Small electronics shops fill and coat circuit boards with warm epoxy. By hand the shots vary and the resin thickens before it flows. They need a floor-standing, three-axis gantry dispensing machine with a cabinet: two heated needle heads, a camera to find the board, and a heated work surface. One operator stands at the front, loads boards by hand, and needs a screen, a keyboard and three 48 mm temperature controllers within reach.

It takes 10 ml syringes (19 mm barrel), Luer needles and a 15 inch VESA 75 monitor. It stands in a workshop at 15 to 35 °C, where resin is spilt and wiped up with solvent. Electrical equipment follows IEC 60204-1. An emergency stop must cut drive power, hold the heads up and release the syringe pressure.

The maker is a small machine builder with sheet-metal and milling work. Its router takes flat work up to 1.2 m, but no machine takes a tall frame. New tooling may cost USD 5,000 in all.

| Target | Value |
|---|---|
| Volume | 40 a year |
| Travel of each needle | 600 x 350 x 100 mm |
| Speed | 500 mm/s level, 200 mm/s vertical |
| Load | 5 kg on the vertical axis with heads, 10 kg on the work surface |
| Boards, 1.6 mm thick | 20 to 200 mm deep, up to 350 wide, all within reach of both heads |
| Repeatability | 0.05 mm |
| Heat | work surface 110 °C within 15 min, fluid 60 °C |
| Work surface height | 1,000 to 1,250 mm |
| Size, screen at working angle, without cord | up to 1,500 wide, 1,050 deep, 1,900 high |
| Mass | up to 250 kg |
| Supply | 230 V single phase, 2.2 kW; air 0.6 MPa |
| Parts and labour | up to USD 9,000 |

**Design reasoning**

**What the resin work demands**

The forces are small: 5 kg on the heads, 10 kg on the table, and a needle that only touches by mistake. Straight, square axes, heat kept away from the guides, and cables that survive the motion matter more.

**Which part moves**

1. *The table carries Y, a fixed bridge carries X, and X carries Z.* A moving bridge would put some 30 kg of posts, beam and Z unit on two Y drives 866 mm apart, which must stay in step. The moving table weighs about 14 kg, or 24 kg with its work, and needs one screw. It costs depth: a 320 mm table over 360 mm between buffers sweeps 680 mm, which fits the 850 mm cabinet.

2. *A plate on a bolted profile frame.* A welded frame would need machining after welding, and no machine here takes it. Slot-8 aluminium profile is sawn and bolted, and a 15 mm aluminium base plate, 1,056 x 846, carries the accuracy. The seats of the Y rails, Y screw and bridge posts, with all dowel holes, are milled in one clamping. Two dowels a post keep X square to Y. A 1 mm polished stainless skin keeps resin off the plate.

3. *The bridge is a channel on two posts.* The 6063 extrusion has two rail seats with a screw trough between them. On its 866 mm span, 15 kg bends it by F L³/48EI = 147 x 866³/(48 x 69,000 x 4.1 million) = 0.007 mm. Two stays brace it to posts behind. Milling the channel from solid would turn some 40% of the bar to chips and could not hollow the rail seats, so the X body, Z body and X lid get extrusion dies of their own, which is where the tooling money goes.

**Speed sets the screw leads**

4. *X and Y: 16 x 10 ball screws, 400 W servos.* 500 mm/s over a 10 mm lead is 3,000 rpm, the motor's rated speed; a 5 mm lead would need 6,000. The X screw is 770 mm between bearings. With a root near 13 mm its first critical speed is about 4,100 rpm. Thrust is 1.27 x 2π x 0.9/0.010 = 718 N. The loaded table at 5 m/s² needs 24 x 5 = 120 N, X about 75 N.

5. *Z: 12 x 4 screw, 200 W servo with brake.* 200 mm/s is again 3,000 rpm. Thrust is 905 N against 49 N of weight, so the motor is generous, but it shares the 60 mm flange. The screw can run back under load, hence the spring brake.

6. *Bearings.* An angular contact pair holds each screw at the motor end. The tail bearing floats, so a warm screw can grow. Rails are size 20 on Y, 15 on X and 12 on Z, with four blocks each. One rail of each pair lies against a milled shoulder; the other is set parallel to it.

7. *C7 screws, for cost.* Ground screws would improve absolute position, but the camera finds the board, and repeatability matters more.

**Heads that give way**

8. *Each head slides on its own short guide.* A rigid head would pass the Z drive's 905 N to a needle. Here a spring holds the head down with 6 N, rising to 12 N over 10 mm of lift, plus the head's weight. An M4 thumb screw sets each needle's height, 0.7 mm a turn. At the lower buffer the needles are level with the bare hot plate.

9. *Heat stops at 10 mm laminate plates.* They separate the heated aluminium holders from the guides. Holder screws are sunk from one face and guide screws from the other, so neither joins hot to cool. A 98 °C fuse backs up each 50 W heater. The syringes sit on the laminate, clear of the hot holders.

**The hot table**

10. *A 12 mm aluminium plate over an 800 W mat.* It weighs 4.8 kg. Warming by 95 K, from 15 °C, takes 4.8 x 900 x 95/800 = 510 s before losses. Two 15 mm laminate strips carry it. Its 6.2 mm holes leave an M5 screw 0.6 mm of room a side, and the plate grows 23e-6 x 226 x 95 = 0.49 mm at the screws.

11. *Toe clamps against a rear fence.* Thread rows are 20 mm apart and each clamp slides 22 mm, so any depth from 14 to 235 mm can be held.

**Cabinet, cables and air**

12. *Electrics hang on a 5 mm aluminium backplate.* Side and rear panels unscrew from outside. Heaters take 900 W, the 24 V supply 150, and computer and screen 100: 1,150 W, which leaves 1,050 W for the drives. Speeding up, the axes need (24 + 15) x 5 x 0.5 + 49 x 0.2 = 107 W at the slides.

13. *Three drag chains.* The 6 mm table cord bends at 48 mm radius, eight diameters. The Z chain has two layers, with heater looms apart from thin leads.

14. *Stopping.* A safety relay opens both torque-off inputs of each drive, drops the contactor, sets the Z brake and vents the syringes. Restart needs the reset button.

**Making forty a year**

- Frame and doors: profile, sawn, drilled or tapped, anodised.
- Panels, drawer and covers: laser-cut and folded; powder-coated steel, or polished 304 where most resin lands. The X and Z covers and the door sheets are aluminium. Console and dark housing are welded from folded and flat parts.
- X and Z bodies: extruded, then seats and trough milled in one clamping.
- Bearing blocks, carriages, holders, table plate and hot plate: 6061, milled. This needs no tooling and suits 40 sets.
- Heat barriers and table strips: glass-cloth phenolic, milled or sawn.
- Bought: guides, screws, servos, valves, chains, hinges, runners, castors, electrics.

**Assembly and service**

1. Bolt up the frame; fit castor plates, castors and feet.
2. Fit floor, side and rear panels, wired backplate and instruments.
3. Screw down the base plate and lay the skin on it.
4. Lay the Y rails, screw and motor, then cover, risers, table and hot plate.
5. Stand the bridge on its dowels; build X, then Z.
6. Fit the heads as one unit, then the chains.
7. Add guard, housing, console, monitor, drawer and doors. Wire, level the needles, calibrate.

The regulator panel unscrews from the housing with its hoses on.

**Check against the brief**

- Volume: the methods suit it, but the hours for a machine every nine days must be added up; the extrusions may have to be bought for more than a year ahead.
- Travel: met, 600 x 350 x 102 mm.
- Speed: met at rated motor speed, 3,000 rpm; the usual 80% of the X screw's critical speed is 3,300.
- Load: the drives have the thrust, 718 N level and 905 N vertical; guides and bearings under the overhanging heads are to be tested.
- Boards: met. The needles are 158 mm apart and share 442 mm of width, 434 mm of it from the side pin.
- Repeatability: to be tested. The channel is open, and its twist under the overhanging Z unit is not worked out. That must be done, and the ball nuts, so far without preload, must be ordered preloaded, as their play adds to it.
- Heat: to be tested. The mat covers 240 x 360 of a 280 x 530 plate, so the edges will run cooler; as boards at the side pin reach them, they need mats of their own, outside the laminate strips, if they miss 110 °C. The fluid's 60 °C must be measured at the needle.
- Work height: met, 1,116 mm.
- Size: met as drawn. Width is 1,304 mm from foot pad to screen, depth 934 from drawer handle to air filter, height 1,710 at the Z chain with heads up. The side screens and door still to be added must fit in the 196, 116 and 190 mm that are left.
- Mass: about 200 kg by estimate, without side screens and door; to be weighed with them.
- Supply: met in use, 1,150 W plus the little that the drives draw; all three motors at rated load together would pass 2.2 kW with their losses. Air 0.6 MPa, met.
- IEC 60204-1 and stop function: to be tested.
- Syringe, needle, monitor: met. The clamp's bore is 19.2 mm, the valve has a Luer hub, the arm's holes are 75 mm apart.
- Reach: met. Keyboard and screen lie 400 mm to either side of an operator between them, the controllers in front, within an arm's 600 mm.
- Workshop: not shown. The cabinet's heat at 35 °C must be worked out, and paint, plastics and open Y rails tried with resin and solvent.
- Cost and tooling: not costed. C7 screws, profile frame and folded sheet serve them. Quotes and labour must be summed before release.

Weak spots:

- Guarding is missed: the work area is open. The right head stays 30 mm from the housing, which spares a finger but not a hand, and the table passes 3.5 mm over its screw cover, too little for a finger, but the moving axes still need a risk assessment before sale. Before release, fixed side screens and an interlocked front door must close the area; the model that follows has neither. The left head runs out to the cabinet's edge, the table to 35 mm from its front, and a corner of the monitor hangs 31 mm over the deck. Still to be worked out are a line for the screens round all three, a door that passes the console, a bar to reaching over the top, and a door switch with a two-channel safety relay of its own, which stops and holds the axes and shuts the needle valves but leaves the heat on, as the door opens for every board.
- Safe loading is missed: hands that load boards come close to bare metal at 110 °C. Boards must get a carrier with laminate grips, locked without a hand on the equally hot clamps, before the machine is released; the model lacks it too. Still to be worked out are how it holds every size of board and how it locks to the table, and a trial must show how well the heat passes through it.
- An X or Y buffer sees 718/71 = 10 MPa at rated thrust, a Z buffer 905/71 = 13 MPa, and each three times that at peak. So the motion card, still to be set up, must end every move within the working travel, which stops short of all buffers. Past it, and everywhere until the axes have found home, the card must hold them to 50 mm/s and 30% of rated torque. That leaves 215/71 = 3 MPa on X and Y and, with the weight, (272 + 49)/71 = 4.5 MPa on Z. A fault in the card can still bring the full thrust, so the limit sensors must also stop the drives directly, and larger buffers must take the run-on, as the sensors trip only 0.5 to 4.5 mm before them.

design.py (build123d, millimetres) builds the pieces and their assembly, and ends with product, the parts list, where each made piece names the folder of its shop programs. Its other words: bodies: what moves as one, the first standing still; joins: how the copies of a body hold; joints: a tree, each at 0 in the pose drawn; stops: copies that meet at the end of a range; couples: gears, screws, belts and cables; springs: their two ends; cables: drawn only; order: each copy with the way it comes from, and how far; show: about six seconds of the product at work; yearly: how many are made in a year; spec: the ratings, loads, sizes and flows of such a product; drives: what moves each axis; tools: tool points with their payload; unit: two parts of one bought reducer or screw. Part 1 of 5:

FILE: design.py
"""XYZ gantry dispensing machine: profile cabinet, moving table (Y), fixed bridge (X) and a two-head slide (Z)."""
import functools
import math
from collections import defaultdict

from build123d import *


X, Y, Z = Vector(1, 0, 0), Vector(0, 1, 0), Vector(0, 0, 1)
ORIGIN, CUT = (0, 0, 0), Mode.SUBTRACT
SIDES = (-1, 1)


def grid(xs, ys, zs):
    """All the points that have one of these x, y and z."""
    many = lambda v: v if isinstance(v, (list, tuple)) else [v]
    return [(x, y, z) for x in many(xs) for y in many(ys) for z in many(zs)]


def row(count, pitch, middle=0):
    return [middle + (k - (count - 1) / 2) * pitch for k in range(count)]


def pair(half, middle=0):
    return (middle - half, middle + half)


def moved(points, by):
    return [tuple(Vector(p) + Vector(by)) for p in points]


# ---------------------------------------------------------------- metric screws; all that ride on an axis or hold a drive are set with thread locker
PITCH = {3: 0.5, 4: 0.7, 5: 0.8, 6: 1, 8: 1.25, 12: 1.75, 16: 2}
CORE = {3: 2.5, 4: 3.3, 5: 4.2, 6: 5, 8: 6.8, 12: 10.2, 16: 14}
CLEAR = {3: 3.4, 4: 4.5, 5: 5.5, 6: 6.6, 8: 9}
SINK = {3: (6.5, 3.5), 4: (8, 4.5), 5: (10, 5.5), 6: (11, 6.5), 8: (15, 8.5)}  # counterbore: diameter, depth
CONE = 2.24  # ISO 10642 head, in thread diameters
DOWEL, POST_DOWEL, PRESS, SLIP = (4, 14), (6, 16), -0.03, 0.02  # ISO 2338 pins

# ---------------------------------------------------------------- cabinet frame: 30-series profile, slot 8
CELL, SLOT, LIP, SLOT_ROOM, SLOT_WALL, SLOT_DEEP = 30, 8.2, 2.1, 16.6, 5.5, 9
POST, POST_R, RAIL_H = 60, 35, 60
WIDTH = 1060
DEPTH = 850
UNDER, TOP = 90, 980  # underside and top of the frame
SPAN, SIDE_SPAN = WIDTH - 2 * POST, DEPTH - 2 * POST
SILL, LINTEL, MIDDLE = UNDER + RAIL_H, TOP - RAIL_H, (UNDER + TOP) / 2
RAIL_Z = (UNDER + RAIL_H / 2, TOP - RAIL_H / 2)
RAIL_CORES = [z + dz for z in RAIL_Z for dz in pair(CELL / 2)]
SIDE_X = (WIDTH - CELL) / 2
UPRIGHT_X, LEFT_BAR_Z, RIGHT_BAR_Z = 185, 812, 712
LEFT_BAY, RIGHT_BAY = (-SPAN / 2, UPRIGHT_X - CELL / 2), (UPRIGHT_X + CELL / 2, SPAN / 2)
KEY_HOLE, CORE_TAP = 6, 22  # key holes for the frame screws, and their thread
BRACKET, BRACKET_HOLE, BRACKET_T = 28, 18, 4
CASTOR_T, CASTOR_H, CASTOR_WHEEL, CASTOR_TRAIL = 10, 78, 54, 22
CASTOR_AT, FOOT_AT, POST_CORE = (-90, 12), (30, 30), (45, 15)  # outward from a post's inner corner
CASTOR_SCREWS = [(-135, 45), (45, -75)]
PANEL_T, PANEL_SET, PANEL_LEG, PANEL_GAP = 1.5, 2, 26, 1  # side and rear panels
PANEL_H = LINTEL - SILL
PANEL_LAP, PANEL_SCREWS = 24, row(3, 330)  # they lap the posts, and come off from outside for work on the backplate
FAN, FAN_T, FAN_PITCH, FAN_Z = 120, 25, 105, 200
FAN_SCREWS = [(x, z) for x in pair(FAN_PITCH / 2) for z in pair(FAN_PITCH / 2, FAN_Z)]
INLET_X, GLAND_Z, ISOLATOR_Z, AIR_Z, AIR_PITCH = -410, -300, 250, 0, 30  # in the rear panel, seen from behind
EARTH_STUD, SIDE_EARTH, AIR_HOLE = (INLET_X + 45, 0, GLAND_Z + 40), (0, 0, -180), (INLET_X + 45, 0, AIR_Z - 60)
TOOTHED = (4.3, 8, 0.8)  # the earth washer's bore, diameter and height
GROMMET = dict(hole=20, bore=15, flange=25, lip=2, sheet=1.5, barb=22, nose=3)
FLOOR_T, FLOOR_Z, FLOOR_SCREWS, BEARERS = 1.5, UNDER + CELL, pair(250), row(3, 250)  # the floor lies on three bearers

# ---------------------------------------------------------------- doors, drawer, instruments
GAP = 2
DOOR_BAR, DOOR_T, DOOR_PORT, GROOVE, GROOVE_Y, INFILL_T = 30, 14, 20, 6, 4.5, 2
GROOVE_PLAY, INFILL_PLAY, CORNER_SCREW = 0.5, 1, 32
TALL_DOOR = ((LEFT_BAY[1] - LEFT_BAY[0] - 3 * GAP) / 2, LEFT_BAR_Z - CELL / 2 - SILL - 2 * GAP)
SHORT_DOOR = (RIGHT_BAY[1] - RIGHT_BAY[0] - 2 * GAP, RIGHT_BAR_Z - CELL / 2 - SILL - 2 * GAP)
TALL_HINGES, SHORT_HINGES = pair(237), pair(186)
HINGE_W, HINGE_H, HINGE_T, HINGE_PIN, HINGE_HOLE, HINGE_PITCH = 29, 47, 5, 6, 16, 26
HANDLE_L, HANDLE_W, HANDLE_H, HANDLE_PITCH, HANDLE_IN, HANDLE_UP = 105, 38, 24, 96, 68, 7
CATCH_IN, STRIKE_T = 60, 1.5
DRAWER_X, DRAWER_Z = sum(LEFT_BAY) / 2, (LEFT_BAR_Z + CELL / 2 + LINTEL) / 2
DRAWER_FRONT = (LEFT_BAY[1] - LEFT_BAY[0] - 2 * GAP, LINTEL - LEFT_BAR_Z - CELL / 2 - 2 * GAP, 2)
DRAWER_W, DRAWER_D, DRAWER_H, DRAWER_T, DRAWER_FLOOR, DRAWER_PULL = 590, 460, 60, 1.5, -38, 315
DRAWER_HANDLE_Z = -12
RUNNER_H, RUNNER_T, RUNNER_STEEL, RUNNER_Y = 35, 10, 1.2, 264  # ball slide 35 x 450, measured from its middle hole
RUNNER_ENDS, CHANNEL_SCREWS, SLIDE_SCREWS = (-229, 221), row(3, 192), row(3, 190, -4)
HANGER_L, HANGER_T, HANGER_LEG, HANGER_HOLE, HANGER_SCREWS = 420, 2, 26, 17, row(4, 130)
HANGER_X = DRAWER_W / 2 + RUNNER_T
METER_PANEL = (RIGHT_BAY[1] - RIGHT_BAY[0], LINTEL - RIGHT_BAR_Z - CELL / 2 - 1, 1.5)
METER_AT = (sum(RIGHT_BAY) / 2, PANEL_SET, (LINTEL + RIGHT_BAR_Z + CELL / 2) / 2)
METER, METER_CUT, METER_X, METER_Z, METER_BUTTON_Z, METER_SCREWS = 48, 45, row(3, 65, -5), 35, -32, pair(60)
METER_LEG, METER_EARTH = 52, (-METER_PANEL[0] / 2, 40, -80)

# ---------------------------------------------------------------- deck
PLATE_T, SKIN_T, DECK_SET = 15, 1, 2
BED = TOP + PLATE_T
DECK = BED + SKIN_T
SEAT, SEAT_R, SEAT_PLAY = 2, 6.5, 2  # pockets milled in one clamping: the seats of the Y rails, the Y screw and the bridge
DECK_POST_SCREWS = grid(pair(SPAN / 2 + POST_CORE[0]), pair(SIDE_SPAN / 2 + POST_CORE[1], DEPTH / 2), 0)
DECK_END_SCREWS = grid(pair(250), pair((DEPTH - CELL) / 2, DEPTH / 2), 0)
DECK_SIDE_SCREWS = grid(pair(SIDE_X), pair(180, DEPTH / 2), 0)
Y_CHAIN_X = 222  # beside the table
CABLE_HOLES = {"riser": (465, 740, 50), "console": (390, 125, 25), "housing": (400, 500, 40), "y axis": (-120, 750, 25), "y chain": (Y_CHAIN_X, 520, 25), "y cover": (-60, 92, 25)}
BUSHES = {50: (45.6, 59, 20), 40: (35.6, 48, 18), 25: (20.6, 32, 12.5)}  # by their holes: bore, flange, length
DECK_EARTH, DECK_CLIP, CLIP_HOLE, CLIP_AXIS, CLIP_FOOT = (270, 740, 0), (Y_CHAIN_X, 620, 0), 11.5, 5.3, 1.6  # under the base plate

# ---------------------------------------------------------------- the three axes; each has x along its travel and z up from its floor
# Guides (HG15, HG20, MGN12), ball screws (1610, 1204), bearings and motors have their catalogue sizes
GUIDE_15 = dict(w=15, h=15, waist=11, pitch=60, m=4, hole=4.5, head=7.5, sink=5.3, top=28, gap=4.3, wide=34, long=61.4, steel=39.4, bx=26, by=26, deep=5, screw=20, fix=14)
GUIDE_20 = dict(w=20, h=17.5, waist=14.6, pitch=60, m=5, hole=6, head=9.5, sink=8.5, top=30, gap=4.6, wide=44, long=77.5, steel=50.5, bx=36, by=32, deep=6, screw=20, fix=16)
GUIDE_12 = dict(w=12, h=8, waist=10, pitch=25, m=3, hole=3.5, head=6, sink=4.5, top=13, gap=3, wide=27, long=34.7, steel=21.7, bx=15, by=20, deep=3.5, screw=10, fix=10)
SCREW_16 = dict(d=16, lead=10, nut=28, nut_l=57, flange=48, flat=40, pcd=38, m=5, journal=12, thread=14, drive=10, tail=10, tail_l=11, groove=(9.6, 1.1),
                fixed=28, floating=(26, 8), high=32, cap=(46, 42, 6), cap_screws=(17, 15, 4), buffer=59)
SCREW_12 = dict(d=12, lead=4, nut=24, nut_l=40, flange=40, flat=30, pcd=32, m=4, journal=10, thread=16, drive=8, tail=8, tail_l=10, groove=(7.6, 0.9),
                fixed=26, floating=(22, 7), high=26, cap=(36, 33, 5), cap_screws=(12, 13, 3), buffer=48)
BUFFERS = {"X": 15, "Y": 20, "Z": 7}
FLANGE_T, NUT_ANGLES, JOURNAL_L, DRIVE_END = 10, (0, 45, 135, 180, 225, 315), 36, 15
PAIR_W, BEARING_WALL, SPACER_L, LOCK_NUT_L, CAP_LAND, FLOAT, TAIL_SLIDE = 16, 21, 7, 8, 0.5, 0.8, 12
COUPLING_AT, COUPLING_L, COUPLING_D, MOTOR_AT, MOTOR_WALL = 37, 34, 30, 84, 10  # from the screw's shoulder
MOTOR, MOTOR_PILOT, MOTOR_PCD, MOTOR_SHAFT, MOTOR_SHAFT_L, MOTOR_FLANGE = 60, 50, 70, 14, 30, 7  # 60 mm servo flange
MOTOR_L, BRAKE_MOTOR_L = 99, 116
MOTOR_HOLES = pair(MOTOR_PCD / 2 * math.cos(math.radians(45)))
BLOCK_H, BLOCK_BASE, TAIL_BLOCK, TAIL_FOOT, TAIL_TOE, NUT_UNDER, NUT_HOUSING = 69, 12, 16, 9, 26, 10, 50
DRIVE_SCREWS, TAIL_SCREWS, LID_SCREWS = grid((32, 63), pair(23), 0), grid(-TAIL_BLOCK / 2, pair(25), 0), pair(12)
DRIVE_DOWELS, TAIL_DOWELS, TOE_SCREWS = grid(47.5, pair(23), 0), grid(6, pair(25), 0), grid(18, pair(23), 0)
SENSOR_L, SENSOR_H, SENSOR_EYE, SENSOR_PAST, HOME_IN = 24, 8, 8, 0.5, 31
FLAG_L, FLAG_W, FLAG_T, FLAG_UNDER, FLAG_TOP, FLAG_SCREWS = 14, 40, 1, SENSOR_H + 1, 19.5, grid(0, pair(16), 16)
BODY_FLOOR, X_DATUM, Z_DATUM = 8, 2, 1.5  # the floor of the X and Z extrusions, and the height of the shoulder that the master rail lies against


def sensor_places(flag, travel, home):
    """Minus limit, home and plus limit. The limits trip just past the working travel; home lies inside its low (0) or high (1) end."""
    low, high = flag + travel[0] - SENSOR_PAST - SENSOR_EYE, flag + FLAG_L + travel[1] + SENSOR_PAST - SENSOR_EYE
    return low, high - HOME_IN if home else low + HOME_IN, high


X_MID, X_FLOOR_Y, X_HIGH = -23, 612, 1351
X_HALF, X_WIDE, X_TROUGH, X_SEAT, X_END_T = 486, 61, 31.5, 26, 8
X_AT, X_TRAVEL, X_RANGE = -65, (-320, 280), (-325, 285)  # where it stands, its working travel, and its range from buffer to buffer
X_CARRIAGE, X_CARRIAGE_T, X_RIB, X_RIB_TOP, X_BLOCKS, X_RAILS, X_RAIL_L = 130, 10, (33, 43), 75, pair(33), pair(42), 760
X_TAIL = X_AT + X_RANGE[0] - X_CARRIAGE / 2 - BUFFERS["X"]
X_FIXED = X_AT + X_RANGE[1] + X_CARRIAGE / 2 + BUFFERS["X"]
X_RAIL_AT = (X_TAIL + X_FIXED) / 2
X_DECK = X_SEAT + GUIDE_15["top"]
X_NUT_SCREWS = grid((0, 15), pair(18), 0)
X_SENSORS, X_SENSOR_ROW = sensor_places(X_AT + NUT_HOUSING / 2, X_TRAVEL, 0), -13
X_LID_W, X_LID_T, X_COVER_T, X_COVER_FROM, X_COVER_SCREWS, X_SIDE_HOLE = 64, 3, 1.5, 12, row(4, 260), 19
X_LID_BEVEL, X_END_SCREWS, X_LEAD_HOLE = (7, 1.5), pair(54), 270
BRIDGE_POSTS, BRIDGE_SCREWS, STAYS = pair(433), row(3, 20), pair(362)
BRIDGE_T, BRIDGE_FOOT, BRIDGE_STEP, BRIDGE_D, BRIDGE_LEDGE, BRIDGE_H = 20, 40, 181, 88, 18, 405
BRIDGE_Y = X_FLOOR_Y + BODY_FLOOR - BRIDGE_LEDGE
BRIDGE_BOLTS = grid(pair(10), pair(30, BRIDGE_D / 2), 0)
BRIDGE_DOWELS = grid(0, pair(16, BRIDGE_D / 2), 0)  # they keep X square to Y
GUARD_Y, GUARD_T, GUARD_FOOT, STAY = 800, 1.5, 24, 16  # how far back the guard stands, and its fixing
GUARD_EDGE = [(518, 0), (518, 155), (430, 224), (310, 224), (310, 289)]  # half width, height
GUARD_FEET, GUARD_SCREWS = row(4, 300), (50, 190)
STAY_L, GUARD_POST_H = GUARD_Y - STAY - X_FLOOR_Y - BODY_FLOOR, X_HIGH + 12 - BED
TRAY_T, TRAY_W, TRAY_H, TRAY_FROM, TRAY_SCREWS, TRAY_HOLE = 1.5, 76, 52, -75, row(4, 280), 10
TRAY_Z, TRAY_EARTH = X_HIGH + X_WIDE, (460, 55, 0)
X_CHAIN = dict(radius=79, high=34, wide=50, wall=4, link=35, foot=16, sole=5, m=4, pitch=24, runs=(175, 195))  # fixed at mid-travel, so that a link stays straight at either end
X_CHAIN_AT = (-236, 648, TRAY_Z + TRAY_T + X_CHAIN["radius"] + X_CHAIN["high"] / 2)  # the middle of its loop
X_FIXED_END, X_MOVING_END = (grid(run + X_CHAIN["foot"] / 2, row(2, X_CHAIN["pitch"]), 0) for run in X_CHAIN["runs"])  # the screws of its two ends

Y_MID, Y_AT, Y_TRAVEL, Y_RANGE = -70, 220, (-20, 330), (-25, 335)
Y_TAIL = Y_AT + Y_RANGE[0] - NUT_HOUSING / 2 - BUFFERS["Y"]
Y_FIXED = Y_AT + Y_RANGE[1] + NUT_HOUSING / 2 + BUFFERS["Y"]
Y_RAILS, Y_BLOCKS, Y_RAIL_L, Y_RAIL_AT = pair(245), pair(60), 580, (Y_TAIL + Y_FIXED) / 2
Y_SENSORS, Y_SENSOR_ROW = sensor_places(Y_AT + NUT_HOUSING / 2, Y_TRAVEL, 0), 13
Y_COVER, Y_COVER_W, Y_COVER_T, Y_SKIRT, Y_COVER_EARTH = (119, 790), 140, 1.5, 23, 68
COVER_SPACER = (4.3, 8, 10)  # bore, diameter, height: it leaves 3.5 between cover and table, too little for a finger
Y_COVER_TOP = BLOCK_H + COVER_SPACER[2] + Y_COVER_T
YOKE_TOP, YOKE_WING, YOKE_LEG, YOKE_LEGS, YOKE_SCREWS = 64, 20, 18, pair(83), pair(14)
RISER_L, RISER_FOOT, RISER_WEB, RISER_SCREWS = 190, 11, 20, row(3, 75)
TABLE_UNDER, TABLE_W, TABLE_T, TABLE_EDGE, EDGE_BAR, EDGE_SCREWS = 84, 550, 12, 35, 15, row(4, 160)
TABLE_D = 320
INSULATOR, INSULATORS = (210, 30, 15), pair(205)
HOT_PLATE, HOT_SCREWS, HOT_HOLE = (280, 530, 12), pair(95), 6.2
TABLE_HEATER, HEATER_LEAD, HOT_EARTH = (240, 360, 1.5), 105, (130, -150, 0)
CLIP_AT = (114, -222, TABLE_T)
Y_CHAIN = dict(radius=48, high=15, wide=26, wall=2.5, link=18, foot=12, sole=4, m=3, pitch=14)  # it carries the heater's cord at 8 diameters
Y_CHAIN_END, Y_CHAIN_SLACK = 84, 20  # its moving end from the table's middle, and the straight that is left at either end of the range
Y_CHAIN_FIXED = Y_AT + Y_CHAIN_END + sum(Y_RANGE) / 2
Y_CHAIN_SCREWS = grid(Y_CHAIN["foot"] / 2, row(2, Y_CHAIN["pitch"], Y_MID - Y_CHAIN_X), 0)
Y_BRACKET, Y_BRACKET_T, Y_BRACKET_SCREWS = ((82, 102), (Y_MID - Y_CHAIN_X - Y_CHAIN["wide"] / 2, -240)), 3, grid(92, (-248, -266), 0)
STOP, STOP_SLOT, STOP_HEEL, STOP_TOE, STOPS = (40, 22, 5), (26.5, 4.5), 4, (3, 1.5), row(6, 90)  # the toe's rebate reaches over a 1.6 board
STOP_AT, STOP_SET, FENCE, FENCE_SCREWS = 126, 8, (15, 500, 8), row(3, 230)
STOP_ROWS, SIDE_PIN = [20 * k - STOP_AT for k in range(11)], (100, 253, 0)

Z_AT, Z_TRAVEL, Z_RANGE = 1377, (-40, 62), (-41, 65)  # at the lower buffer the needles are level with the hot plate; beyond it the heads give way
Z_MID, Z_FLOOR_Y = X_MID + X_AT, X_FLOOR_Y - X_RIB_TOP - BODY_FLOOR
Z_WIDE, Z_TROUGH, Z_SEAT, Z_END_T, Z_END_H = 51, 23.5, 30, 12, 56.5
Z_CARRIAGE, Z_CARRIAGE_T, Z_RIB, Z_RIB_TOP, Z_BLOCKS, Z_RAILS, Z_RAIL_L = (-68, 27), 7, (39, 49), 61, (-50, 0), pair(36), 210
Z_TAIL = Z_CARRIAGE[0] + Z_RANGE[0] - BUFFERS["Z"]
Z_FIXED = Z_CARRIAGE[1] + Z_RANGE[1] + BUFFERS["Z"]
Z_RAIL_AT, Z_BODY_TOP, Z_DECK = (Z_TAIL + Z_FIXED) / 2, Z_FIXED + MOTOR_AT - MOTOR_WALL, Z_SEAT + GUIDE_12["top"]
Z_NUT_AT, Z_NUT_L, Z_NUT_SCREWS = -42, 36, grid((-22, -12), pair(16), 0)
Z_SENSORS, Z_SENSOR_ROW, Z_LEAD_HOLE = sensor_places(Z_NUT_AT + Z_NUT_L, Z_TRAVEL, 1), -12, 84
Z_MOUNT_RIBS, Z_MOUNT_SCREWS = pair(sum(X_RIB) / 2), pair(14)
Z_BLOCK_SCREWS, Z_END_SCREWS, Z_END_HOLE, Z_END_DOWEL = grid(BEARING_WALL / 2, pair(18), 0), pair(45), 20, 5
Z_HOOD_T, Z_HOOD_TOP, Z_HOOD_SLOT, Z_HOOD_SCREWS, Z_HOOD_HOLE = 1.5, 305, 95, (-90, 30, 150), 14
Z_PLATE, Z_PLATE_T, Z_PLATE_TOP, Z_PLATE_WAIST, Z_PLATE_END = 108, 10, 51, -94, -162
Z_PLATE_SCREWS, Z_PLATE_SPARE = grid(pair(20), pair(sum(Z_RIB) / 2), 0), grid(-79, pair(25), 0)
Z_CHAIN = dict(radius=60, high=25, wide=32, wall=3, link=18, runs=(52, 42))  # 19 x 26 inside, filled to 40%; the heater looms bend at 8 diameters
STRIP_T, STRIP_SCREWS, CHAIN_BRACKET, CHAIN_BRACKET_SCREWS = 4, (33, 44), (-30, 45), grid(pair(16), 0, (135, 160))
Z_CHAIN_AT, Z_CHAIN_LUG = (Z_PLATE / 2 + STRIP_T, 1, 228), (4, 12)  # from the Z unit's origin, along the machine's axes

# ---------------------------------------------------------------- heads: origin on the Z plate's front face, at the top of the camera block
HEAD_AT = (Z_MID, Z_FLOOR_Y - Z_RIB_TOP - Z_PLATE_T, Z_AT + Z_PLATE_WAIST - 1)
CAMERA_BLOCK, CAMERA_WALL, CAMERA_WINDOW = (73, 60, 65), 8, 48
CAMERA_BLOCK_SCREWS = grid(pair(30), 0, (-10, -52))
CAMERA, CAMERA_SCREWS = 29, grid(pair(10), 0, (-17, -39))
LIGHT_W, LIGHT_H, LIGHT_SCREWS = 92, 30, grid(pair(30), -26, 0)
BARRIER_X, BARRIER_T, BARRIER_Y, BARRIER_H = 47, 10, (-70, -1), 100
# Each head rides on a guide beside the camera block. A spring presses it down on its thumb screw, which sets the needle's height (0.7 a turn);
# a needle that lands lifts its head with some 20 N
HEAD_LIFT, HEAD_RAIL_L, HEAD_RAIL_Y, RAIL_GROOVE, BLOCK_GROOVE, GROOVE_FIT = 10, 62, -42, 1.5, 1, 0.05
BLOCK_ROOM = 0.3
HEAD_RAIL_X, HEAD_RAIL_Z, HEAD_BLOCK_Z = CAMERA_BLOCK[0] / 2 - RAIL_GROOVE, -CAMERA_BLOCK[2] / 2, -HEAD_LIFT - GUIDE_12["long"] / 2
HEAD_BRIDGE_T, HEAD_BRIDGE_SCREWS, HEAD_GAP = 5, grid(pair(30), (-28, -53), 0), 0.5
LUG, LUG_Y, HEAD_SCREW_L = (10, 24, 12), -15, 40
HEAD_SPRING = dict(wire=0.7, outer=8, active_coils=10, free_length=36, fitted_length=26)
LUG_X, LUG_TOP = BARRIER_X - LUG[0] / 2, -HEAD_SPRING["fitted_length"]
LUG_SCREWS = grid(0, pair(7.5, LUG_Y), LUG_TOP - LUG[2] / 2)
HOLDER_W, HOLDER_FRONT, HOLDER_BACK, HOLDER_TOP, HOLDER_END, HOLDER_FLOOR = 44, -73, -18, -42, -102, 10
HOLDER_SCREWS, HOLDER_DOWELS = (grid(0, y, (-67, -92)) for y in (-38, -24))
VALVE_SCREWS, HEAD_HEATER, HEATER_AT = grid(pair(7.5), 0, -86.5), (6, 30), (14, -38)
HEATER_GRIP, HOLDER_EARTH = HOLDER_TOP - HEAD_HEATER[1] / 2, (13, HOLDER_BACK, -75)
CUT_OUT, CUT_OUT_AT = (5, 20), (0, HOLDER_BACK, -55)  # the thermal fuse in its sleeve
HEAD_X = BARRIER_X + BARRIER_T + HOLDER_W / 2
VALVE, VALVE_Y, VALVE_H, ACTUATOR_H, NEEDLE_TIP = 24, -57, 38, 48, -125
PILOT, PILOT_TOP = (10, 14, 30), -8  # the solenoid on the actuator's back
CLAMP_TOP, CLAMP_H, CLAMP_FRONT, CLAMP_SIDE, CLAMP_WING, CLAMP_EYE = -6, 30, -27, 19, (39, 8), (31, -28)  # on the barrier, 6 clear of the hot holder
SYRINGE, SYRINGE_Y, SYRINGE_FLANGE, FLANGE_SCREW_Y = 19, 6, (21, 30, 3), -13

# ---------------------------------------------------------------- console, dark housing, monitor
CONSOLE_X, CONSOLE_W, CONSOLE_H, CONSOLE_FRONT, CONSOLE_BACK, CONSOLE_SLOPE, CONSOLE_T = 390, 218, 154, 29, 165, 70, 1.5
CONSOLE_RUN = CONSOLE_H / math.tan(math.radians(CONSOLE_SLOPE))
CONSOLE_FEET, FOOT_FLANGE, FOOT_HOLE, COVER_LIP = row(3, 80), 20, 12, 20
FACE, FACE_UP, FACE_T = (204, 140), 87, 1
FACE_SCREWS = grid(pair(95), pair(63, FACE_UP), 0)
LAMP_X = row(4, 35.5, -3)
GREEN_LAMPS, RED_LAMP, RESET_AT = grid(LAMP_X[:3], 131, 0) + grid(LAMP_X[:2], 94, 0), (LAMP_X[3], 131, 0), (36, 94, 0)
START_AT, STOP_BUTTON_AT, EMERGENCY_AT = (-53, 50, 0), (-9, 50, 0), (45, 50, 0)
HOUSING_X, HOUSING_Y, HOUSING_D, HOUSING_T = 345, 200, 335, 1.5  # the right head stays 30 clear of it at the buffer (ISO 13854)
HOUSING_EDGE = [(0, 0), (0, 287), (65, 287), (101, 268), (145, 147), (145, 0)]
HOUSING_FEET = grid((-FOOT_HOLE, HOUSING_EDGE[-1][0] + FOOT_HOLE), pair(140, HOUSING_D / 2), 0)
MONITOR_LEAD, HOUSING_EARTH = (70, 35), (0, 250, 70)
AIR_PANEL, AIR_HATCH, AIR_PANEL_AT = (158, 118), (120, 102), (230, 73)  # in the housing's right wall; it comes off with the regulators and their gauges
AIR_PANEL_SCREWS, CLINCH_HOLE = grid(0, pair(70, AIR_PANEL_AT[0]), pair(43, AIR_PANEL_AT[1])), 5.4
REGULATORS, REGULATOR_Z, GAUGE, GAUGE_Z = pair(35, AIR_PANEL_AT[0]), 48, 40, 98
AIR_VALVE_AT, AIR_VALVE_SCREWS = (385, 340, 0), grid(pair(17.5), 9, 0)
MONITOR, MONITOR_TURN, MONITOR_Z, VESA = (330, 35, 304), -40, 1423, 75
POLE, POLE_Y, POLE_IN, POLE_CLAMP, POLE_SCREWS = 16, 245, 12, (52, 34, 50), grid(pair(17), 0, pair(CELL / 2))
POLE_X, POLE_FOOT = WIDTH / 2 + POLE_CLAMP[1] / 2, RAIL_Z[1] - POLE_CLAMP[2] / 2
POLE_L, ARM_T = MONITOR_Z + POLE_CLAMP[2] / 2 - POLE_FOOT, 8
ARM_REACH = MONITOR[0] / 2 - POLE_IN
COLLAR = (28, 12)  # DIN 705 A 16: the upper clamp rests on it while the monitor is turned

# ---------------------------------------------------------------- backplate: x to the right, y up, z toward the doors
BACKPLATE, BACKPLATE_SCREWS = (680, 820, 5), grid(pair(280), pair(400), 0)
SERVO_DRIVES, SERVO_DRIVE_SCREWS = grid(row(3, 70, 200), 200, 0), grid(0, pair(75), 0)
COMPUTER_AT, COMPUTER_SCREWS = (-180, 190, 0), grid(pair(125), pair(60), 0)
FILTER_AT, FILTER_SCREWS = (240, -230, 0), grid(pair(42), 0, 0)
RELAYS, RELAY_SCREWS, RELAY_H = grid(row(3, 80, -210), -230, 0), grid(pair(23.8), 0, 0), 29
DIN_AT, DIN_L, DIN_SCREWS = (120, -40, 0), 400, grid(row(3, 190), 0, 0)
DIN_UNITS = {"Breaker": (280, 36, 82, 70), "Contactor": (225, 45, 78, 85), "Safety relay": (170, 22.5, 99, 112), "Light controller": (120, 45, 90, 60),
             "Fuse row": (87, 18.6, 68, 55), "Terminal row": (45, 62, 68, 42), "Power supply": (-30, 40, 125, 113)}  # place, width, height, depth
DUCTS, DUCT_L, DUCT_SCREWS = grid(0, (70, -140), 0), 640, grid(pair(280), 0, 0)
BOARD, BOARD_T, BOARD_AT, BOARD_SCREWS, STANDOFF = (170, 80), 1.6, (-200, -35, 0), grid(row(5, 40), pair(35), 0), 10
EARTH_AT, EARTH_BAR, EARTH_BAR_AT, EARTH_WAYS = (300, -330, 0), (150, 9, 7), (60, -230, 0), row(14, 9)
EARTH_BAR_SCREWS = grid(pair(69), 0, 0)
TERMINALS = {**dict(zip(("supply", "fans", "auxiliary", "stop contact", "left valve", "right valve", "syringe valve", "brake"), grid(row(8, 20), -32, 0))),
             **dict(zip(("x sensors", "y sensors", "z sensors"), grid(row(3, 40, 20), 32, 0))), "motion card": (20, 4, 0)}  # on the terminal board


# ================================================================ features
def facing(at, way=Z, x=None):
    """A place at a point, with its z along way."""
    return Location(Plane(origin=at, z_dir=way, x_dir=x or (Y if abs(Vector(way).X) > 0.9 else X)))


def block(xs, ys, zs, mode=Mode.ADD):
    with Locations(tuple(sum(r) / 2 for r in (xs, ys, zs))):
        Box(*(abs(r[1] - r[0]) for r in (xs, ys, zs)), mode=mode)


def rod(points, way, d, length, mode=Mode.ADD):
    with Locations(*[facing(p, way) for p in (points if isinstance(points, list) else [points])]):
        Cylinder(d / 2, length, align=(Align.CENTER, Align.CENTER, Align.MIN), mode=mode)


def drill(points, way, d, depth):
    rod(points, way, d, depth, CUT)


def tap(points, way, m, depth):
    """A blind thread, drilled three pitches deeper."""
    drill(points, way, m, depth)
    drill(points, way, CORE[m], depth + 3 * PITCH[m])


def ream(points, way, fit, depth=None, pin=DOWEL):
    """A dowel's hole; a blind one takes half the pin, with room under it."""
    drill(points, way, pin[0] + fit, depth or pin[1] / 2 + pin[0] / 4)


def counterbore(points, way, m, depth):
    drill(points, way, CLEAR[m], depth)
    drill(points, way, *SINK[m])


def cone(points, way, d0, d1, length, mode=Mode.ADD):
    with Locations(*[facing(p, way) for p in (points if isinstance(points, list) else [points])]):
        Cone(d0 / 2, d1 / 2, length, align=(Align.CENTER, Align.CENTER, Align.MIN), mode=mode)


def countersink(points, way, m, depth):
    drill(points, way, CLEAR[m], depth)
    cone(points, way, CONE * m, m, (CONE - 1) * m / 2, CUT)


def seat(at, way, d, depth):
    """A bore with its lead-in."""
    drill(at, way, d, depth)
    cone(at, way, d + 1, d, 0.5, CUT)


def outline(points, plane=Plane.XY):
    """A closed sketch through corners (x, y) or (x, y, radius)."""
    with BuildSketch(plane) as sketch:
        with BuildLine():
            Polyline(*[p[:2] for p in points], close=True)
        make_face()
        for radius in {p[2] for p in points if len(p) > 2}:
            round_ones = [p for p in points if p[2:] == (radius,)]
            fillet([v for v in sketch.vertices() if any(math.hypot(v.X - p[0], v.Y - p[1]) < 1e-6 for p in round_ones)], radius)
    return sketch.sketch


def rectangle(xs, ys, radius=0, plane=Plane.XY):
    return outline([(xs[i], ys[j], radius) if radius else (xs[i], ys[j]) for i, j in ((0, 0), (1, 0), (1, 1), (0, 1))], plane)


def both_sides(half):
    """An outline from its right half."""
    return half + [(-p[0], *p[1:]) for p in reversed(half) if p[0]]


def beside(points, t):
    """The line that runs t to the left of a polyline, and the turn at each corner."""
    ways = [(Vector(*b) - Vector(*a)).normalized() for a, b in zip(points, points[1:])]
    line, turns = [], []
    for p, a, b in zip(points, ways[:1] + ways, ways + ways[-1:]):
        shift = Z.cross(a + b) * (t / (1 + a.dot(b)))
        line.append((p[0] + shift.X, p[1] + shift.Y))
        turns.append(a.cross(b).Z)
    return line, turns


def folded(points, t, plane):
    """The section of a sheet that lies to the left of a polyline; inside radius one thickness."""
    other, turns = beside(points, t)
    bend = lambda line, sign: [(*p, 2 * t if turn * sign > 0 else t) if abs(turn) > 1e-6 else p for p, turn in zip(line, turns)]
    return outline(bend(points, 1) + bend(other, -1)[::-1], plane)


def sweep_along(sketch, way, length, mode=Mode.ADD):
    extrude(sketch, amount=length, dir=way, mode=mode)


def across_x(x):
    return Plane.YZ.offset(x)


def across_y(y):
    return Plane.XZ.offset(-y)


def across_z(z):
    return Plane.XY.offset(z)


def hexagon(flats, plane):
    with BuildSketch(plane) as sketch:
        RegularPolygon(flats / 2, 6, major_radius=False)
    return sketch.sketch


def slots(centres, length, width, plane):
    with BuildSketch(plane) as sketch:
        with Locations(*centres):
            SlotOverall(length, width)
    return sketch.sketch


# ================================================================ cabinet
def profile_section(rim, mouths, cores, void=None, plane=Plane.XY):
    """A slot-8 profile: mouths are (x, y, the angle that the slot opens toward)."""
    floor = SLOT_ROOM / 2 - (SLOT_DEEP - SLOT_WALL)
    slot = outline(both_sides([(SLOT / 2, 0), (SLOT / 2, -LIP), (SLOT_ROOM / 2, -LIP), (SLOT_ROOM / 2, -SLOT_WALL), (floor, -SLOT_DEEP)]))
    rim, void = outline(rim), void and outline(void)
    with BuildSketch(plane) as section:
        add(rim)
        with Locations(*[Location((x, y), angle - 90) for x, y, angle in mouths]):
            add(slot, mode=CUT)
        with Locations(*cores):
            Circle(CORE[8] / 2, mode=CUT)
        if void:
            add(void, mode=CUT)
    return section.sketch


def bar_section(cells, plane):
    """30 x 30 or 30 x 60."""
    w, h, middles = CELL / 2, cells * CELL / 2, row(cells, CELL)
    mouths = [(0, h, 90), (0, -h, 270)] + [(s * w, y, 90 - 90 * s) for y in middles for s in SIDES]
    void = both_sides([(4.6, -8.5), (8.6, -4.5), (12.5, -4.5), (12.5, 4.5), (8.6, 4.5), (4.6, 8.5)]) if cells == 2 else None
    return profile_section(both_sides([(w, -h, 2), (w, h, 2)]), mouths, [(0, y) for y in middles], void, plane)


def post(sx, sy, key_heights):
    """60 x 60 with a round outer corner; its origin is on the inner corner, and sx, sy point outward."""
    turned = lambda points: [(sx * p[0], sy * p[1], *p[2:]) for p in points]
    near, far = POST_CORE[1], POST_CORE[0]
    arm = [(34.2, 2.5), (34.2, 6.2), (38.5, 10.5), (38.5, 21.5), (49.5, 21.5), (53.8, 25.8), (57.5, 25.8)]
    void = [(2.5, 2.5), *arm, (57.5, 57.5, 31), *[(b, a) for a, b in reversed(arm)]]
    mouths = [(sx * near, sy * POST, 90 * sy), (sx * POST, sy * near, 90 - 90 * sx), (0, sy * far, 90 + 90 * sx), (sx * far, 0, -90 * sy)]
    rim = turned([(0, 0, 2), (POST, 0, 1), (POST, POST, POST_R), (0, POST, 1)])
    with BuildPart() as piece:
        sweep_along(profile_section(rim, mouths, turned([(near, far), (far, near)]), turned(void), across_z(UNDER - MIDDLE)), Z, TOP - UNDER)
        for s in SIDES:
            drill((sx * far, sy * near, s * (TOP - MIDDLE)), Z * -s, 8, CORE_TAP)
        drill(grid(0, sy * far, [z - MIDDLE for z in key_heights]), X * sx, KEY_HOLE, POST)
    return piece.part


def make_left_post():
    return post(-1, -1, [*RAIL_CORES, LEFT_BAR_Z])


def make_right_post():
    return post(1, -1, [*RAIL_CORES, RIGHT_BAR_Z])


def make_rear_post():
    return post(-1, 1, RAIL_CORES)


def frame_bar(cells, length, tapped=True, key_holes=()):
    """A profile along x, with M8 in its cores at both ends."""
    with BuildPart() as piece:
        sweep_along(bar_section(cells, across_x(-length / 2)), X, length)
        for s in SIDES if tapped else ():
            drill(grid(s * length / 2, 0, row(cells, CELL)), X * -s, 8, CORE_TAP)
        if key_holes:
            drill(grid(key_holes, 0, cells * CELL / 2), -Z, KEY_HOLE, cells * CELL)
    return piece.part


def make_front_rail():
    return frame_bar(2, SPAN, key_holes=[UPRIGHT_X])


def make_rear_rail():
    return frame_bar(2, SPAN)


def make_side_rail():
    return frame_bar(2, SIDE_SPAN, tapped=False)


def make_upright():
    return frame_bar(1, PANEL_H, key_holes=[LEFT_BAR_Z - MIDDLE, RIGHT_BAR_Z - MIDDLE])


def make_left_divider():
    return frame_bar(1, LEFT_BAY[1] - LEFT_BAY[0])


def make_right_divider():
    return frame_bar(1, RIGHT_BAY[1] - RIGHT_BAY[0])


def make_floor_bearer():
    return frame_bar(1, DEPTH - 2 * CELL, tapped=False)


def make_castor_plate():
    edge = POST - 2
    with BuildPart() as piece:
        sweep_along(outline([(edge, edge, POST_R - 2), (-150, edge, 4), (-150, 20, 6), (-105, -15, 6), (20, -90, 6), (edge, -90, 4)], across_z(-CASTOR_T / 2)), Z, CASTOR_T)
        for points, d in (([FOOT_AT], 16), ([CASTOR_AT], 12), ([POST_CORE], CLEAR[8]), (CASTOR_SCREWS, CLEAR[6])):
            drill([(*p, CASTOR_T / 2) for p in points], -Z, d, CASTOR_T)
    return piece.part


def panel_screws(span, y=0):
    return grid(pair(span / 2 + POST_CORE[1]), y, PANEL_SCREWS)


def wall_panel(span):
    """A panel with its outer face on y = 0, and a flange at top and bottom that points to +y, between the rails."""
    high, flange = PANEL_H / 2 - PANEL_GAP, span / 2 - BRACKET - 4
    with BuildPart() as piece:
        sweep_along(folded([(PANEL_LEG, high), (0, high), (0, -high), (PANEL_LEG, -high)], PANEL_T, across_x(-flange)), X, 2 * flange)
        block(pair(span / 2 + PANEL_LAP), (0, PANEL_T), pair(high - 2 * PANEL_T))
        drill(panel_screws(span), Y, CLEAR[5], PANEL_T)
    return piece.part


def make_side_panel():
    with BuildPart() as piece:
        add(wall_panel(SIDE_SPAN))
        for z in row(9, 10, FAN_Z):  # the fan's grille
            sweep_along(slots([(0, z)], 2 * math.sqrt(54 ** 2 - (z - FAN_Z) ** 2) // 2 * 2, 5, across_y(0)), Y, PANEL_T, CUT)
        sweep_along(slots([(x, z) for x in pair(55) for z in row(8, 12, -280)], 95, 5, across_y(0)), Y, PANEL_T, CUT)
        drill([(x, 0, z) for x, z in FAN_SCREWS] + [SIDE_EARTH], Y, CLEAR[4], PANEL_T)
    return piece.part


def make_rear_panel():
    with BuildPart() as piece:
        add(wall_panel(SPAN))
        drill((INLET_X, 0, GLAND_Z), Y, 20.2, PANEL_T)  # M20 gland
        drill((INLET_X, 0, ISOLATOR_Z), Y, 22.3, PANEL_T)
        drill(AIR_HOLE, Y, GROMMET["hole"], PANEL_T)
        drill(grid(pair(AIR_PITCH / 2, INLET_X), 0, AIR_Z) + [EARTH_STUD], Y, CLEAR[4], PANEL_T)
    return piece.part


def make_floor_panel():
    half, flange, high = WIDTH / 2 - CELL, SIDE_SPAN / 2 - 2, SILL - FLOOR_Z - 4
    with BuildPart() as piece:
        sweep_along(folded([(-half, high), (-half, 0), (half, 0), (half, high)], FLOOR_T, across_y(-flange)), Y, 2 * flange)
        block(pair(SPAN / 2 - 1), pair(DEPTH / 2 - CELL - 1), (0, FLOOR_T))
        drill(grid(-half, FLOOR_SCREWS, RAIL_CORES[1] - FLOOR_Z), X, CLEAR[5], 2 * half)
    return piece.part


def door_bar(length, stile=False, hinges=()):
    """Door frame profile along x, mitred; outer edge on z = 0, front face on y = 0."""
    lip, floor = GROOVE_Y + INFILL_T + GROOVE_PLAY, DOOR_BAR - GROOVE
    section = [(0, 0, 1), (DOOR_T, 0, 1), (DOOR_T, floor - 4), (lip + 3, floor - 1), (lip + 3, DOOR_BAR), (lip, DOOR_BAR), (lip, floor),
               (GROOVE_Y, floor), (GROOVE_Y, DOOR_BAR), (2, DOOR_BAR), (0, DOOR_BAR - 9)]
    with BuildPart() as piece:
        sweep_along(outline(section, across_x(-length / 2)), X, length)
        drill((-length / 2, DOOR_T / 2, DOOR_PORT), X, 3.3, length)  # screw port
        for s in SIDES:
            sweep_along(outline([(s * length / 2, 0), (s * length / 2, DOOR_BAR), (s * (length / 2 - DOOR_BAR), DOOR_BAR)], across_y(0)), Y, DOOR_T, CUT)
        if stile:
            corners = grid(pair(length / 2 - DOOR_PORT), DOOR_T / 2, 0)
            drill(corners, Z, CLEAR[4], DOOR_PORT + 3)
            drill(corners, Z, 8.5, 3.2)
        for x in hinges:
            drill(grid(pair(HINGE_PITCH / 2, x), 0, HINGE_HOLE - GAP / 2), Y, 5, DOOR_T)
    return piece.part


def make_tall_stile():
    return door_bar(TALL_DOOR[1], True)


def make_tall_hinge_stile():
    return door_bar(TALL_DOOR[1], True, TALL_HINGES)


def make_short_stile():
    return door_bar(SHORT_DOOR[1], True)


def make_short_hinge_stile():
    return door_bar(SHORT_DOOR[1], True, SHORT_HINGES)


def make_wide_door_rail():
    return door_bar(TALL_DOOR[0])


def make_narrow_door_rail():
    return door_bar(SHORT_DOOR[0])


def infill(door):
    """The handle's holes are toward +x."""
    w, h = (size / 2 - DOOR_BAR + GROOVE - INFILL_PLAY for size in door)
    with BuildPart() as piece:
        sweep_along(rectangle(pair(w), pair(h), 1, across_y(-INFILL_T / 2)), Y, INFILL_T)
        drill(grid(door[0] / 2 - HANDLE_IN, -INFILL_T / 2, pair(HANDLE_PITCH / 2, HANDLE_UP)), Y, CLEAR[4], INFILL_T)
    return piece.part


def make_tall_infill():
    return infill(TALL_DOOR)


def make_short_infill():
    return infill(SHORT_DOOR)


def make_drawer_front():
    w, h, t = DRAWER_FRONT
    with BuildPart() as piece:
        sweep_along(rectangle(pair(w / 2), pair(h / 2), 1.5, across_y(-t)), Y, t)
        drill(grid(pair(HANDLE_PITCH / 2), 0, DRAWER_HANDLE_Z), -Y, CLEAR[4], t)
    return piece.part


def make_drawer_tray():
    w, low, high, inset = DRAWER_W / 2, DRAWER_FLOOR, DRAWER_FLOOR + DRAWER_H, 2 * DRAWER_T
    with BuildPart() as piece:
        sweep_along(folded([(-w, high), (-w, low), (w, low), (w, high)], DRAWER_T, across_y(inset + 1)), Y, DRAWER_D - 2 * inset - 2)
        sweep_along(folded([(0, high), (0, low), (DRAWER_D, low), (DRAWER_D, high)], DRAWER_T, across_x(inset + 1 - w)), X, DRAWER_W - 2 * inset - 2)
        drill(grid(pair(HANDLE_PITCH / 2), 0, DRAWER_HANDLE_Z), Y, CLEAR[4], DRAWER_T)
        drill(grid(-w, [RUNNER_Y - PANEL_SET - DRAWER_FRONT[2] + y for y in SLIDE_SCREWS], 0), X, CLEAR[4], DRAWER_W)
        drill((0, DRAWER_D, low + 30), -Y, GROMMET["hole"], DRAWER_T)  # keyboard lead
    return piece.part


def make_runner_hanger():
    """Hangs under the base plate; the runner lies against x = 0, on the +x side."""
    high = TOP - DRAWER_Z
    with BuildPart() as piece:
        sweep_along(folded([(HANGER_LEG - HANGER_T, high), (-HANGER_T, high), (-HANGER_T, -20)], HANGER_T, across_y(-HANGER_L / 2)), Y, HANGER_L)
        drill(grid(0, CHANNEL_SCREWS, 0), -X, CLEAR[4], HANGER_T)
        drill(grid(HANGER_HOLE, HANGER_SCREWS, high), -Z, CLEAR[5], HANGER_T)
    return piece.part


def make_instrument_panel():
    w, h, t = METER_PANEL
    with BuildPart() as piece:
        sweep_along(folded([(-w / 2, METER_LEG), (-w / 2, 0), (w / 2, 0), (w / 2, PANEL_LEG)], t, across_z(-h / 2)), Z, h)
        for x in METER_X:  # IEC 61554 cut-out, 45 x 45
            block(pair(METER_CUT / 2, x), (0, t), pair(METER_CUT / 2, METER_Z), CUT)
        drill(grid(METER_X, 0, METER_BUTTON_Z), Y, 16.2, t)
        drill(grid(-w / 2, CELL / 2 - PANEL_SET, METER_SCREWS), X, CLEAR[5], w)
        drill(METER_EARTH, X, CLEAR[4], t)
    return piece.part


def make_backplate():
    """Thick enough for M4 threads, and the heat sink of the solid state relays."""
    w, h, t = BACKPLATE
    under = lambda places, screws: [p for at in places for p in moved(screws, at)]
    with BuildPart() as piece:
        sweep_along(rectangle(pair(w / 2), pair(h / 2), 5), -Z, t)
        drill(BACKPLATE_SCREWS, -Z, CLEAR[5], t)
        drill(moved(BOARD_SCREWS, BOARD_AT), -Z, 3, t)
        drill(under(SERVO_DRIVES, SERVO_DRIVE_SCREWS) + under([COMPUTER_AT], COMPUTER_SCREWS) + under([FILTER_AT], FILTER_SCREWS)
              + under(RELAYS, RELAY_SCREWS) + under([DIN_AT], DIN_SCREWS) + under(DUCTS, DUCT_SCREWS) + under([EARTH_BAR_AT], EARTH_BAR_SCREWS) + [EARTH_AT], -Z, 4, t)
    return piece.part


def make_terminal_board():
    with BuildPart() as piece:
        sweep_along(rectangle(pair(BOARD[0] / 2), pair(BOARD[1] / 2)), Z, BOARD_T)
        drill(BOARD_SCREWS, Z, 3.2, BOARD_T)
    return piece.part


# ================================================================ deck
def on_y_axis(points):
    """Points of the Y axis, on the base plate."""
    return [(Y_MID - v, u, z) for u, v, z in points]


def rail_holes(guide, length, middle=0):
    return row(int((length - 12) // guide["pitch"]) + 1, guide["pitch"], middle)


BRIDGE_AT, GUARD_POSTS = grid([X_MID + u for u in BRIDGE_POSTS], BRIDGE_Y, 0), grid([X_MID + u for u in STAYS], GUARD_Y - STAY / 2, 0)
COVER_SCREWS = grid([CONSOLE_X + x for x in CONSOLE_FEET], CONSOLE_BACK + FOOT_HOLE, 0) + moved(HOUSING_FEET, (HOUSING_X, HOUSING_Y, 0)) + grid(GUARD_FEET, GUARD_Y + FOOT_HOLE, 0)
VALVE_FEET, Y_CHAIN_FEET = moved(AIR_VALVE_SCREWS, AIR_VALVE_AT), on_y_axis(moved(Y_CHAIN_SCREWS, X * Y_CHAIN_FIXED))
Y_CHANNEL = (Y_TAIL - TAIL_BLOCK - TAIL_SLIDE - 1, Y_FIXED + MOTOR_AT + MOTOR_L + 2)

HANGER_FEET = grid(pair(HANGER_X - HANGER_HOLE, DRAWER_X), [RUNNER_Y + y for y in HANGER_SCREWS], 0)


def deck_outline(z):
    return rectangle(pair(WIDTH / 2 - DECK_SET), (DECK_SET, DEPTH - DECK_SET), POST_R - DECK_SET, across_z(z))


def make_base_plate():
    rail, under_bridge = GUIDE_20["w"] / 2, lambda points: [p for at in BRIDGE_AT for p in moved(points, Vector(at) - Z * SEAT)]
    seated = lambda points, u=0: on_y_axis(moved(points, (u, 0, -SEAT)))
    left, right = Y_MID - Y_RAILS[1], Y_MID - Y_RAILS[0]  # the left rail is the master, and lies against its pocket's outer flank
    pockets = [(xs, pair(Y_RAIL_L / 2 + SEAT_R, Y_RAIL_AT)) for xs in ((left - rail, left + rail + SEAT_PLAY), pair(rail + SEAT_PLAY, right))]
    pockets += [(pair(MOTOR / 2 + SEAT_PLAY, Y_MID), (Y_CHANNEL[0] - SEAT_PLAY, Y_CHANNEL[1]))]
    pockets += [(pair(BRIDGE_FOOT / 2 + SEAT_PLAY, x), pair(BRIDGE_D / 2 + SEAT_R, y + BRIDGE_D / 2)) for x, y, _ in BRIDGE_AT]
    with BuildPart() as piece:
        sweep_along(deck_outline(0), -Z, PLATE_T)
        for xs, ys in pockets:
            sweep_along(rectangle(xs, ys, SEAT_R), -Z, SEAT, CUT)
        counterbore(DECK_POST_SCREWS, -Z, 8, PLATE_T)
        counterbore(DECK_END_SCREWS + DECK_SIDE_SCREWS, -Z, 6, PLATE_T)
        drill(under_bridge(BRIDGE_BOLTS), -Z, CLEAR[8], PLATE_T)
        ream(under_bridge(BRIDGE_DOWELS), -Z, PRESS, pin=POST_DOWEL)
        ream(seated(DRIVE_DOWELS, Y_FIXED) + seated(TAIL_DOWELS, Y_TAIL), -Z, PRESS)
        drill(GUARD_POSTS, -Z, CLEAR[6], PLATE_T)
        axis_screws = seated(grid(rail_holes(GUIDE_20, Y_RAIL_L, Y_RAIL_AT), Y_RAILS, 0)) + seated(DRIVE_SCREWS, Y_FIXED) + seated(TAIL_SCREWS + TOE_SCREWS, Y_TAIL)
        drill(axis_screws + HANGER_FEET + moved([DECK_CLIP], X * CLIP_HOLE), -Z, 5, PLATE_T)
        drill(DECK_EARTH, -Z, 4, PLATE_T)
        tap(COVER_SCREWS, -Z, 4, 9)
        tap(seated(grid(Y_SENSORS, Y_SENSOR_ROW, 0)) + VALVE_FEET + Y_CHAIN_FEET, -Z, 3, 8)
        for x, y, d in CABLE_HOLES.values():
            drill((x, y, 0), -Z, d, PLATE_T)
    return piece.part


def make_deck_skin():
    """The axes and posts stand on the base plate through its openings."""
    w, start = WIDTH / 2, POST_R + 1
    with BuildPart() as piece:
        sweep_along(deck_outline(0), Z, SKIN_T)
        sweep_along(folded([(w, -PLATE_T), (w, SKIN_T), (-w, SKIN_T), (-w, -PLATE_T)], SKIN_T, across_y(start)), Y, DEPTH - 2 * start)
        sweep_along(folded([(DEPTH, -PLATE_T), (DEPTH, SKIN_T), (0, SKIN_T), (0, -PLATE_T)], SKIN_T, across_x(start - w)), X, WIDTH - 2 * start)
        openings = [(pair(GUIDE_20["w"] / 2 + 1, Y_MID + v), pair(Y_RAIL_L / 2 + 1, Y_RAIL_AT)) for v in Y_RAILS]
        openings += [(pair(MOTOR / 2 + SEAT_PLAY, Y_MID), Y_CHANNEL)]
        openings += [(pair(BRIDGE_FOOT / 2 + 1, x), (y - 1, y + BRIDGE_D + 1)) for x, y, _ in BRIDGE_AT]
        openings += [(pair(STAY / 2 + 1, x), pair(STAY / 2 + 1, y)) for x, y, _ in GUARD_POSTS]
        for xs, ys in openings:
            sweep_along(rectangle(xs, ys, 1), Z, SKIN_T, CUT)
        drill(COVER_SCREWS + VALVE_FEET + Y_CHAIN_FEET, Z, 5.5, SKIN_T)
        for x, y, d in CABLE_HOLES.values():
            drill((x, y, 0), Z, d + 2, SKIN_T)
    return piece.part


def make_bridge_post():
    shelf = X_HIGH - X_WIDE - BED
    with BuildPart() as piece:
        block(pair(BRIDGE_FOOT / 2), (0, BRIDGE_D), (-SEAT, BRIDGE_STEP))
        block(pair(BRIDGE_T / 2), (0, BRIDGE_D), (BRIDGE_STEP, BRIDGE_H))
        block(pair(BRIDGE_T / 2), (0, BRIDGE_LEDGE), (shelf, BRIDGE_H), CUT)  # the X body sits on this ledge
        tap(grid(0, BRIDGE_LEDGE, [X_HIGH - BED + v for v in BRIDGE_SCREWS]), Y, 6, 15)
        tap(moved(BRIDGE_BOLTS, Z * -SEAT), Z, 8, 20)
        ream(moved(BRIDGE_DOWELS, Z * -SEAT), Z, SLIP, pin=POST_DOWEL)
    return piece.part


def make_guard_post():
    with BuildPart() as piece:
        block(pair(STAY / 2), pair(STAY / 2), (0, GUARD_POST_H))
        tap((0, 0, 0), Z, 6, 13)
        drill((0, STAY / 2, X_HIGH - BED), -Y, CLEAR[6], STAY)
        tap(grid(0, STAY / 2, [SKIN_T + z for z in GUARD_SCREWS]), -Y, 4, 9)
    return piece.part


def make_bridge_stay():
    with BuildPart() as piece:
        block(pair(STAY / 2), (0, STAY_L), pair(STAY / 2))
        tap((0, 0, 0), Y, 6, 15)
        tap((0, STAY_L, 0), -Y, 6, 15)
    return piece.part


def make_rear_guard():
    half, high = GUARD_EDGE[0][0], GUARD_EDGE[-1][1]
    with BuildPart() as piece:
        sweep_along(folded([(0, high), (0, 0), (GUARD_FOOT, 0)], GUARD_T, across_x(-half)), X, 2 * half)
        sweep_along(outline(both_sides([GUARD_EDGE[0]] + [(*p, 8) for p in GUARD_EDGE[1:]]), across_y(0)), Y, GUARD_FOOT, Mode.INTERSECT)
        drill(grid(GUARD_FEET, FOOT_HOLE, 0), Z, CLEAR[4], GUARD_T)
        drill(grid([x for x, _, _ in GUARD_POSTS], 0, GUARD_SCREWS), Y, CLEAR[4], GUARD_T)
    return piece.part


def end_wall(edge, t, plane):
    """The flat that closes a folded cover: it fills the inside of edge, which runs from deck to deck."""
    inside, _ = beside(edge, t)
    return outline([(inside[0][0], 0), *[(*p, t) for p in inside[1:-1]], (inside[-1][0], 0)], plane)


CONSOLE_EDGE = [(CONSOLE_BACK - CONSOLE_FRONT, 0), (CONSOLE_BACK - CONSOLE_FRONT, CONSOLE_H), (CONSOLE_RUN, CONSOLE_H), (0, 0)]
CONSOLE_FACE = Rot(CONSOLE_SLOPE, 0, 0)
CONSOLE_HOLES = [(GREEN_LAMPS + [RED_LAMP, RESET_AT], 12.2), ([START_AT, STOP_BUTTON_AT, EMERGENCY_AT], 22.3), (FACE_SCREWS, CLEAR[3])]  # IEC 60947-5-1 holes


def make_console_shell():
    back, slope = CONSOLE_EDGE[0][0], math.radians(CONSOLE_SLOPE)
    toe = CONSOLE_T * math.cos(slope)  # the cut edge's inner corner stands on the deck
    line = [(back, CONSOLE_H - COVER_LIP), *CONSOLE_EDGE[1:3], (toe / math.tan(slope), toe)]
    with BuildPart() as piece:
        sweep_along(folded(line, CONSOLE_T, across_x(-CONSOLE_W / 2)), X, CONSOLE_W)
        for points, d in CONSOLE_HOLES:
            drill([tuple((CONSOLE_FACE * Pos(p)).position) for p in points], Vector(0, math.sin(slope), -math.cos(slope)), d, CONSOLE_T)
    return piece.part


def make_console_back():
    """Butt-welded under the shell's lip."""
    back, t = CONSOLE_EDGE[0][0], CONSOLE_T
    with BuildPart() as piece:
        sweep_along(folded([(back + FOOT_FLANGE, t), (back, t), (back, CONSOLE_H - COVER_LIP)], t, across_x(-CONSOLE_W / 2)), X, CONSOLE_W)
        drill(grid(CONSOLE_FEET, back + FOOT_HOLE, 0), Z, CLEAR[4], t)
    return piece.part


def make_console_side():
    with BuildPart() as piece:
        sweep_along(end_wall(CONSOLE_EDGE, CONSOLE_T, across_x(0)), X, CONSOLE_T)
    return piece.part


def make_console_face():
    with BuildPart() as piece:
        sweep_along(rectangle(pair(FACE[0] / 2), pair(FACE[1] / 2, FACE_UP), 3), Z, FACE_T)
        for points, d in CONSOLE_HOLES:
            drill(points, Z, d, FACE_T)
    return piece.part


def make_housing_shell():
    wide, t = HOUSING_EDGE[-1][0], HOUSING_T
    line = [(wide + FOOT_FLANGE, t), (wide, t), *HOUSING_EDGE[-2:0:-1], (0, HOUSING_EDGE[1][1] - COVER_LIP)]
    with BuildPart() as piece:
        sweep_along(folded(line, t, across_y(0)), Y, HOUSING_D)
        drill(HOUSING_FEET, Z, CLEAR[4], t)
        sweep_along(rectangle(*(pair(size / 2, middle) for size, middle in zip(AIR_HATCH, AIR_PANEL_AT)), 4, across_x(wide)), -X, t, CUT)
        drill(moved(AIR_PANEL_SCREWS, X * wide), -X, CLINCH_HOLE, t)
        drill((wide, *MONITOR_LEAD), -X, GROMMET["hole"], t)
    return piece.part


def make_housing_wall():
    """Butt-welded under the shell's lip: in one piece the two would not leave the brake."""
    t = HOUSING_T
    with BuildPart() as piece:
        sweep_along(folded([(0, HOUSING_EDGE[1][1] - COVER_LIP), (0, t), (-FOOT_FLANGE, t)], t, across_y(0)), Y, HOUSING_D)
        drill(HOUSING_FEET, Z, CLEAR[4], t)
        drill(HOUSING_EARTH, X, CLEAR[4], t)
    return piece.part


def make_air_panel():
    """Its back lies on x = 0."""
    with BuildPart() as piece:
        sweep_along(rectangle(*(pair(size / 2, middle) for size, middle in zip(AIR_PANEL, AIR_PANEL_AT)), 4, across_x(0)), X, HOUSING_T)
        drill(AIR_PANEL_SCREWS, X, CLEAR[4], HOUSING_T)
        drill(grid(0, REGULATORS, REGULATOR_Z), X, 28.5, HOUSING_T)
        drill(grid(0, REGULATORS, GAUGE_Z), X, GAUGE + 0.5, HOUSING_T)
    return piece.part
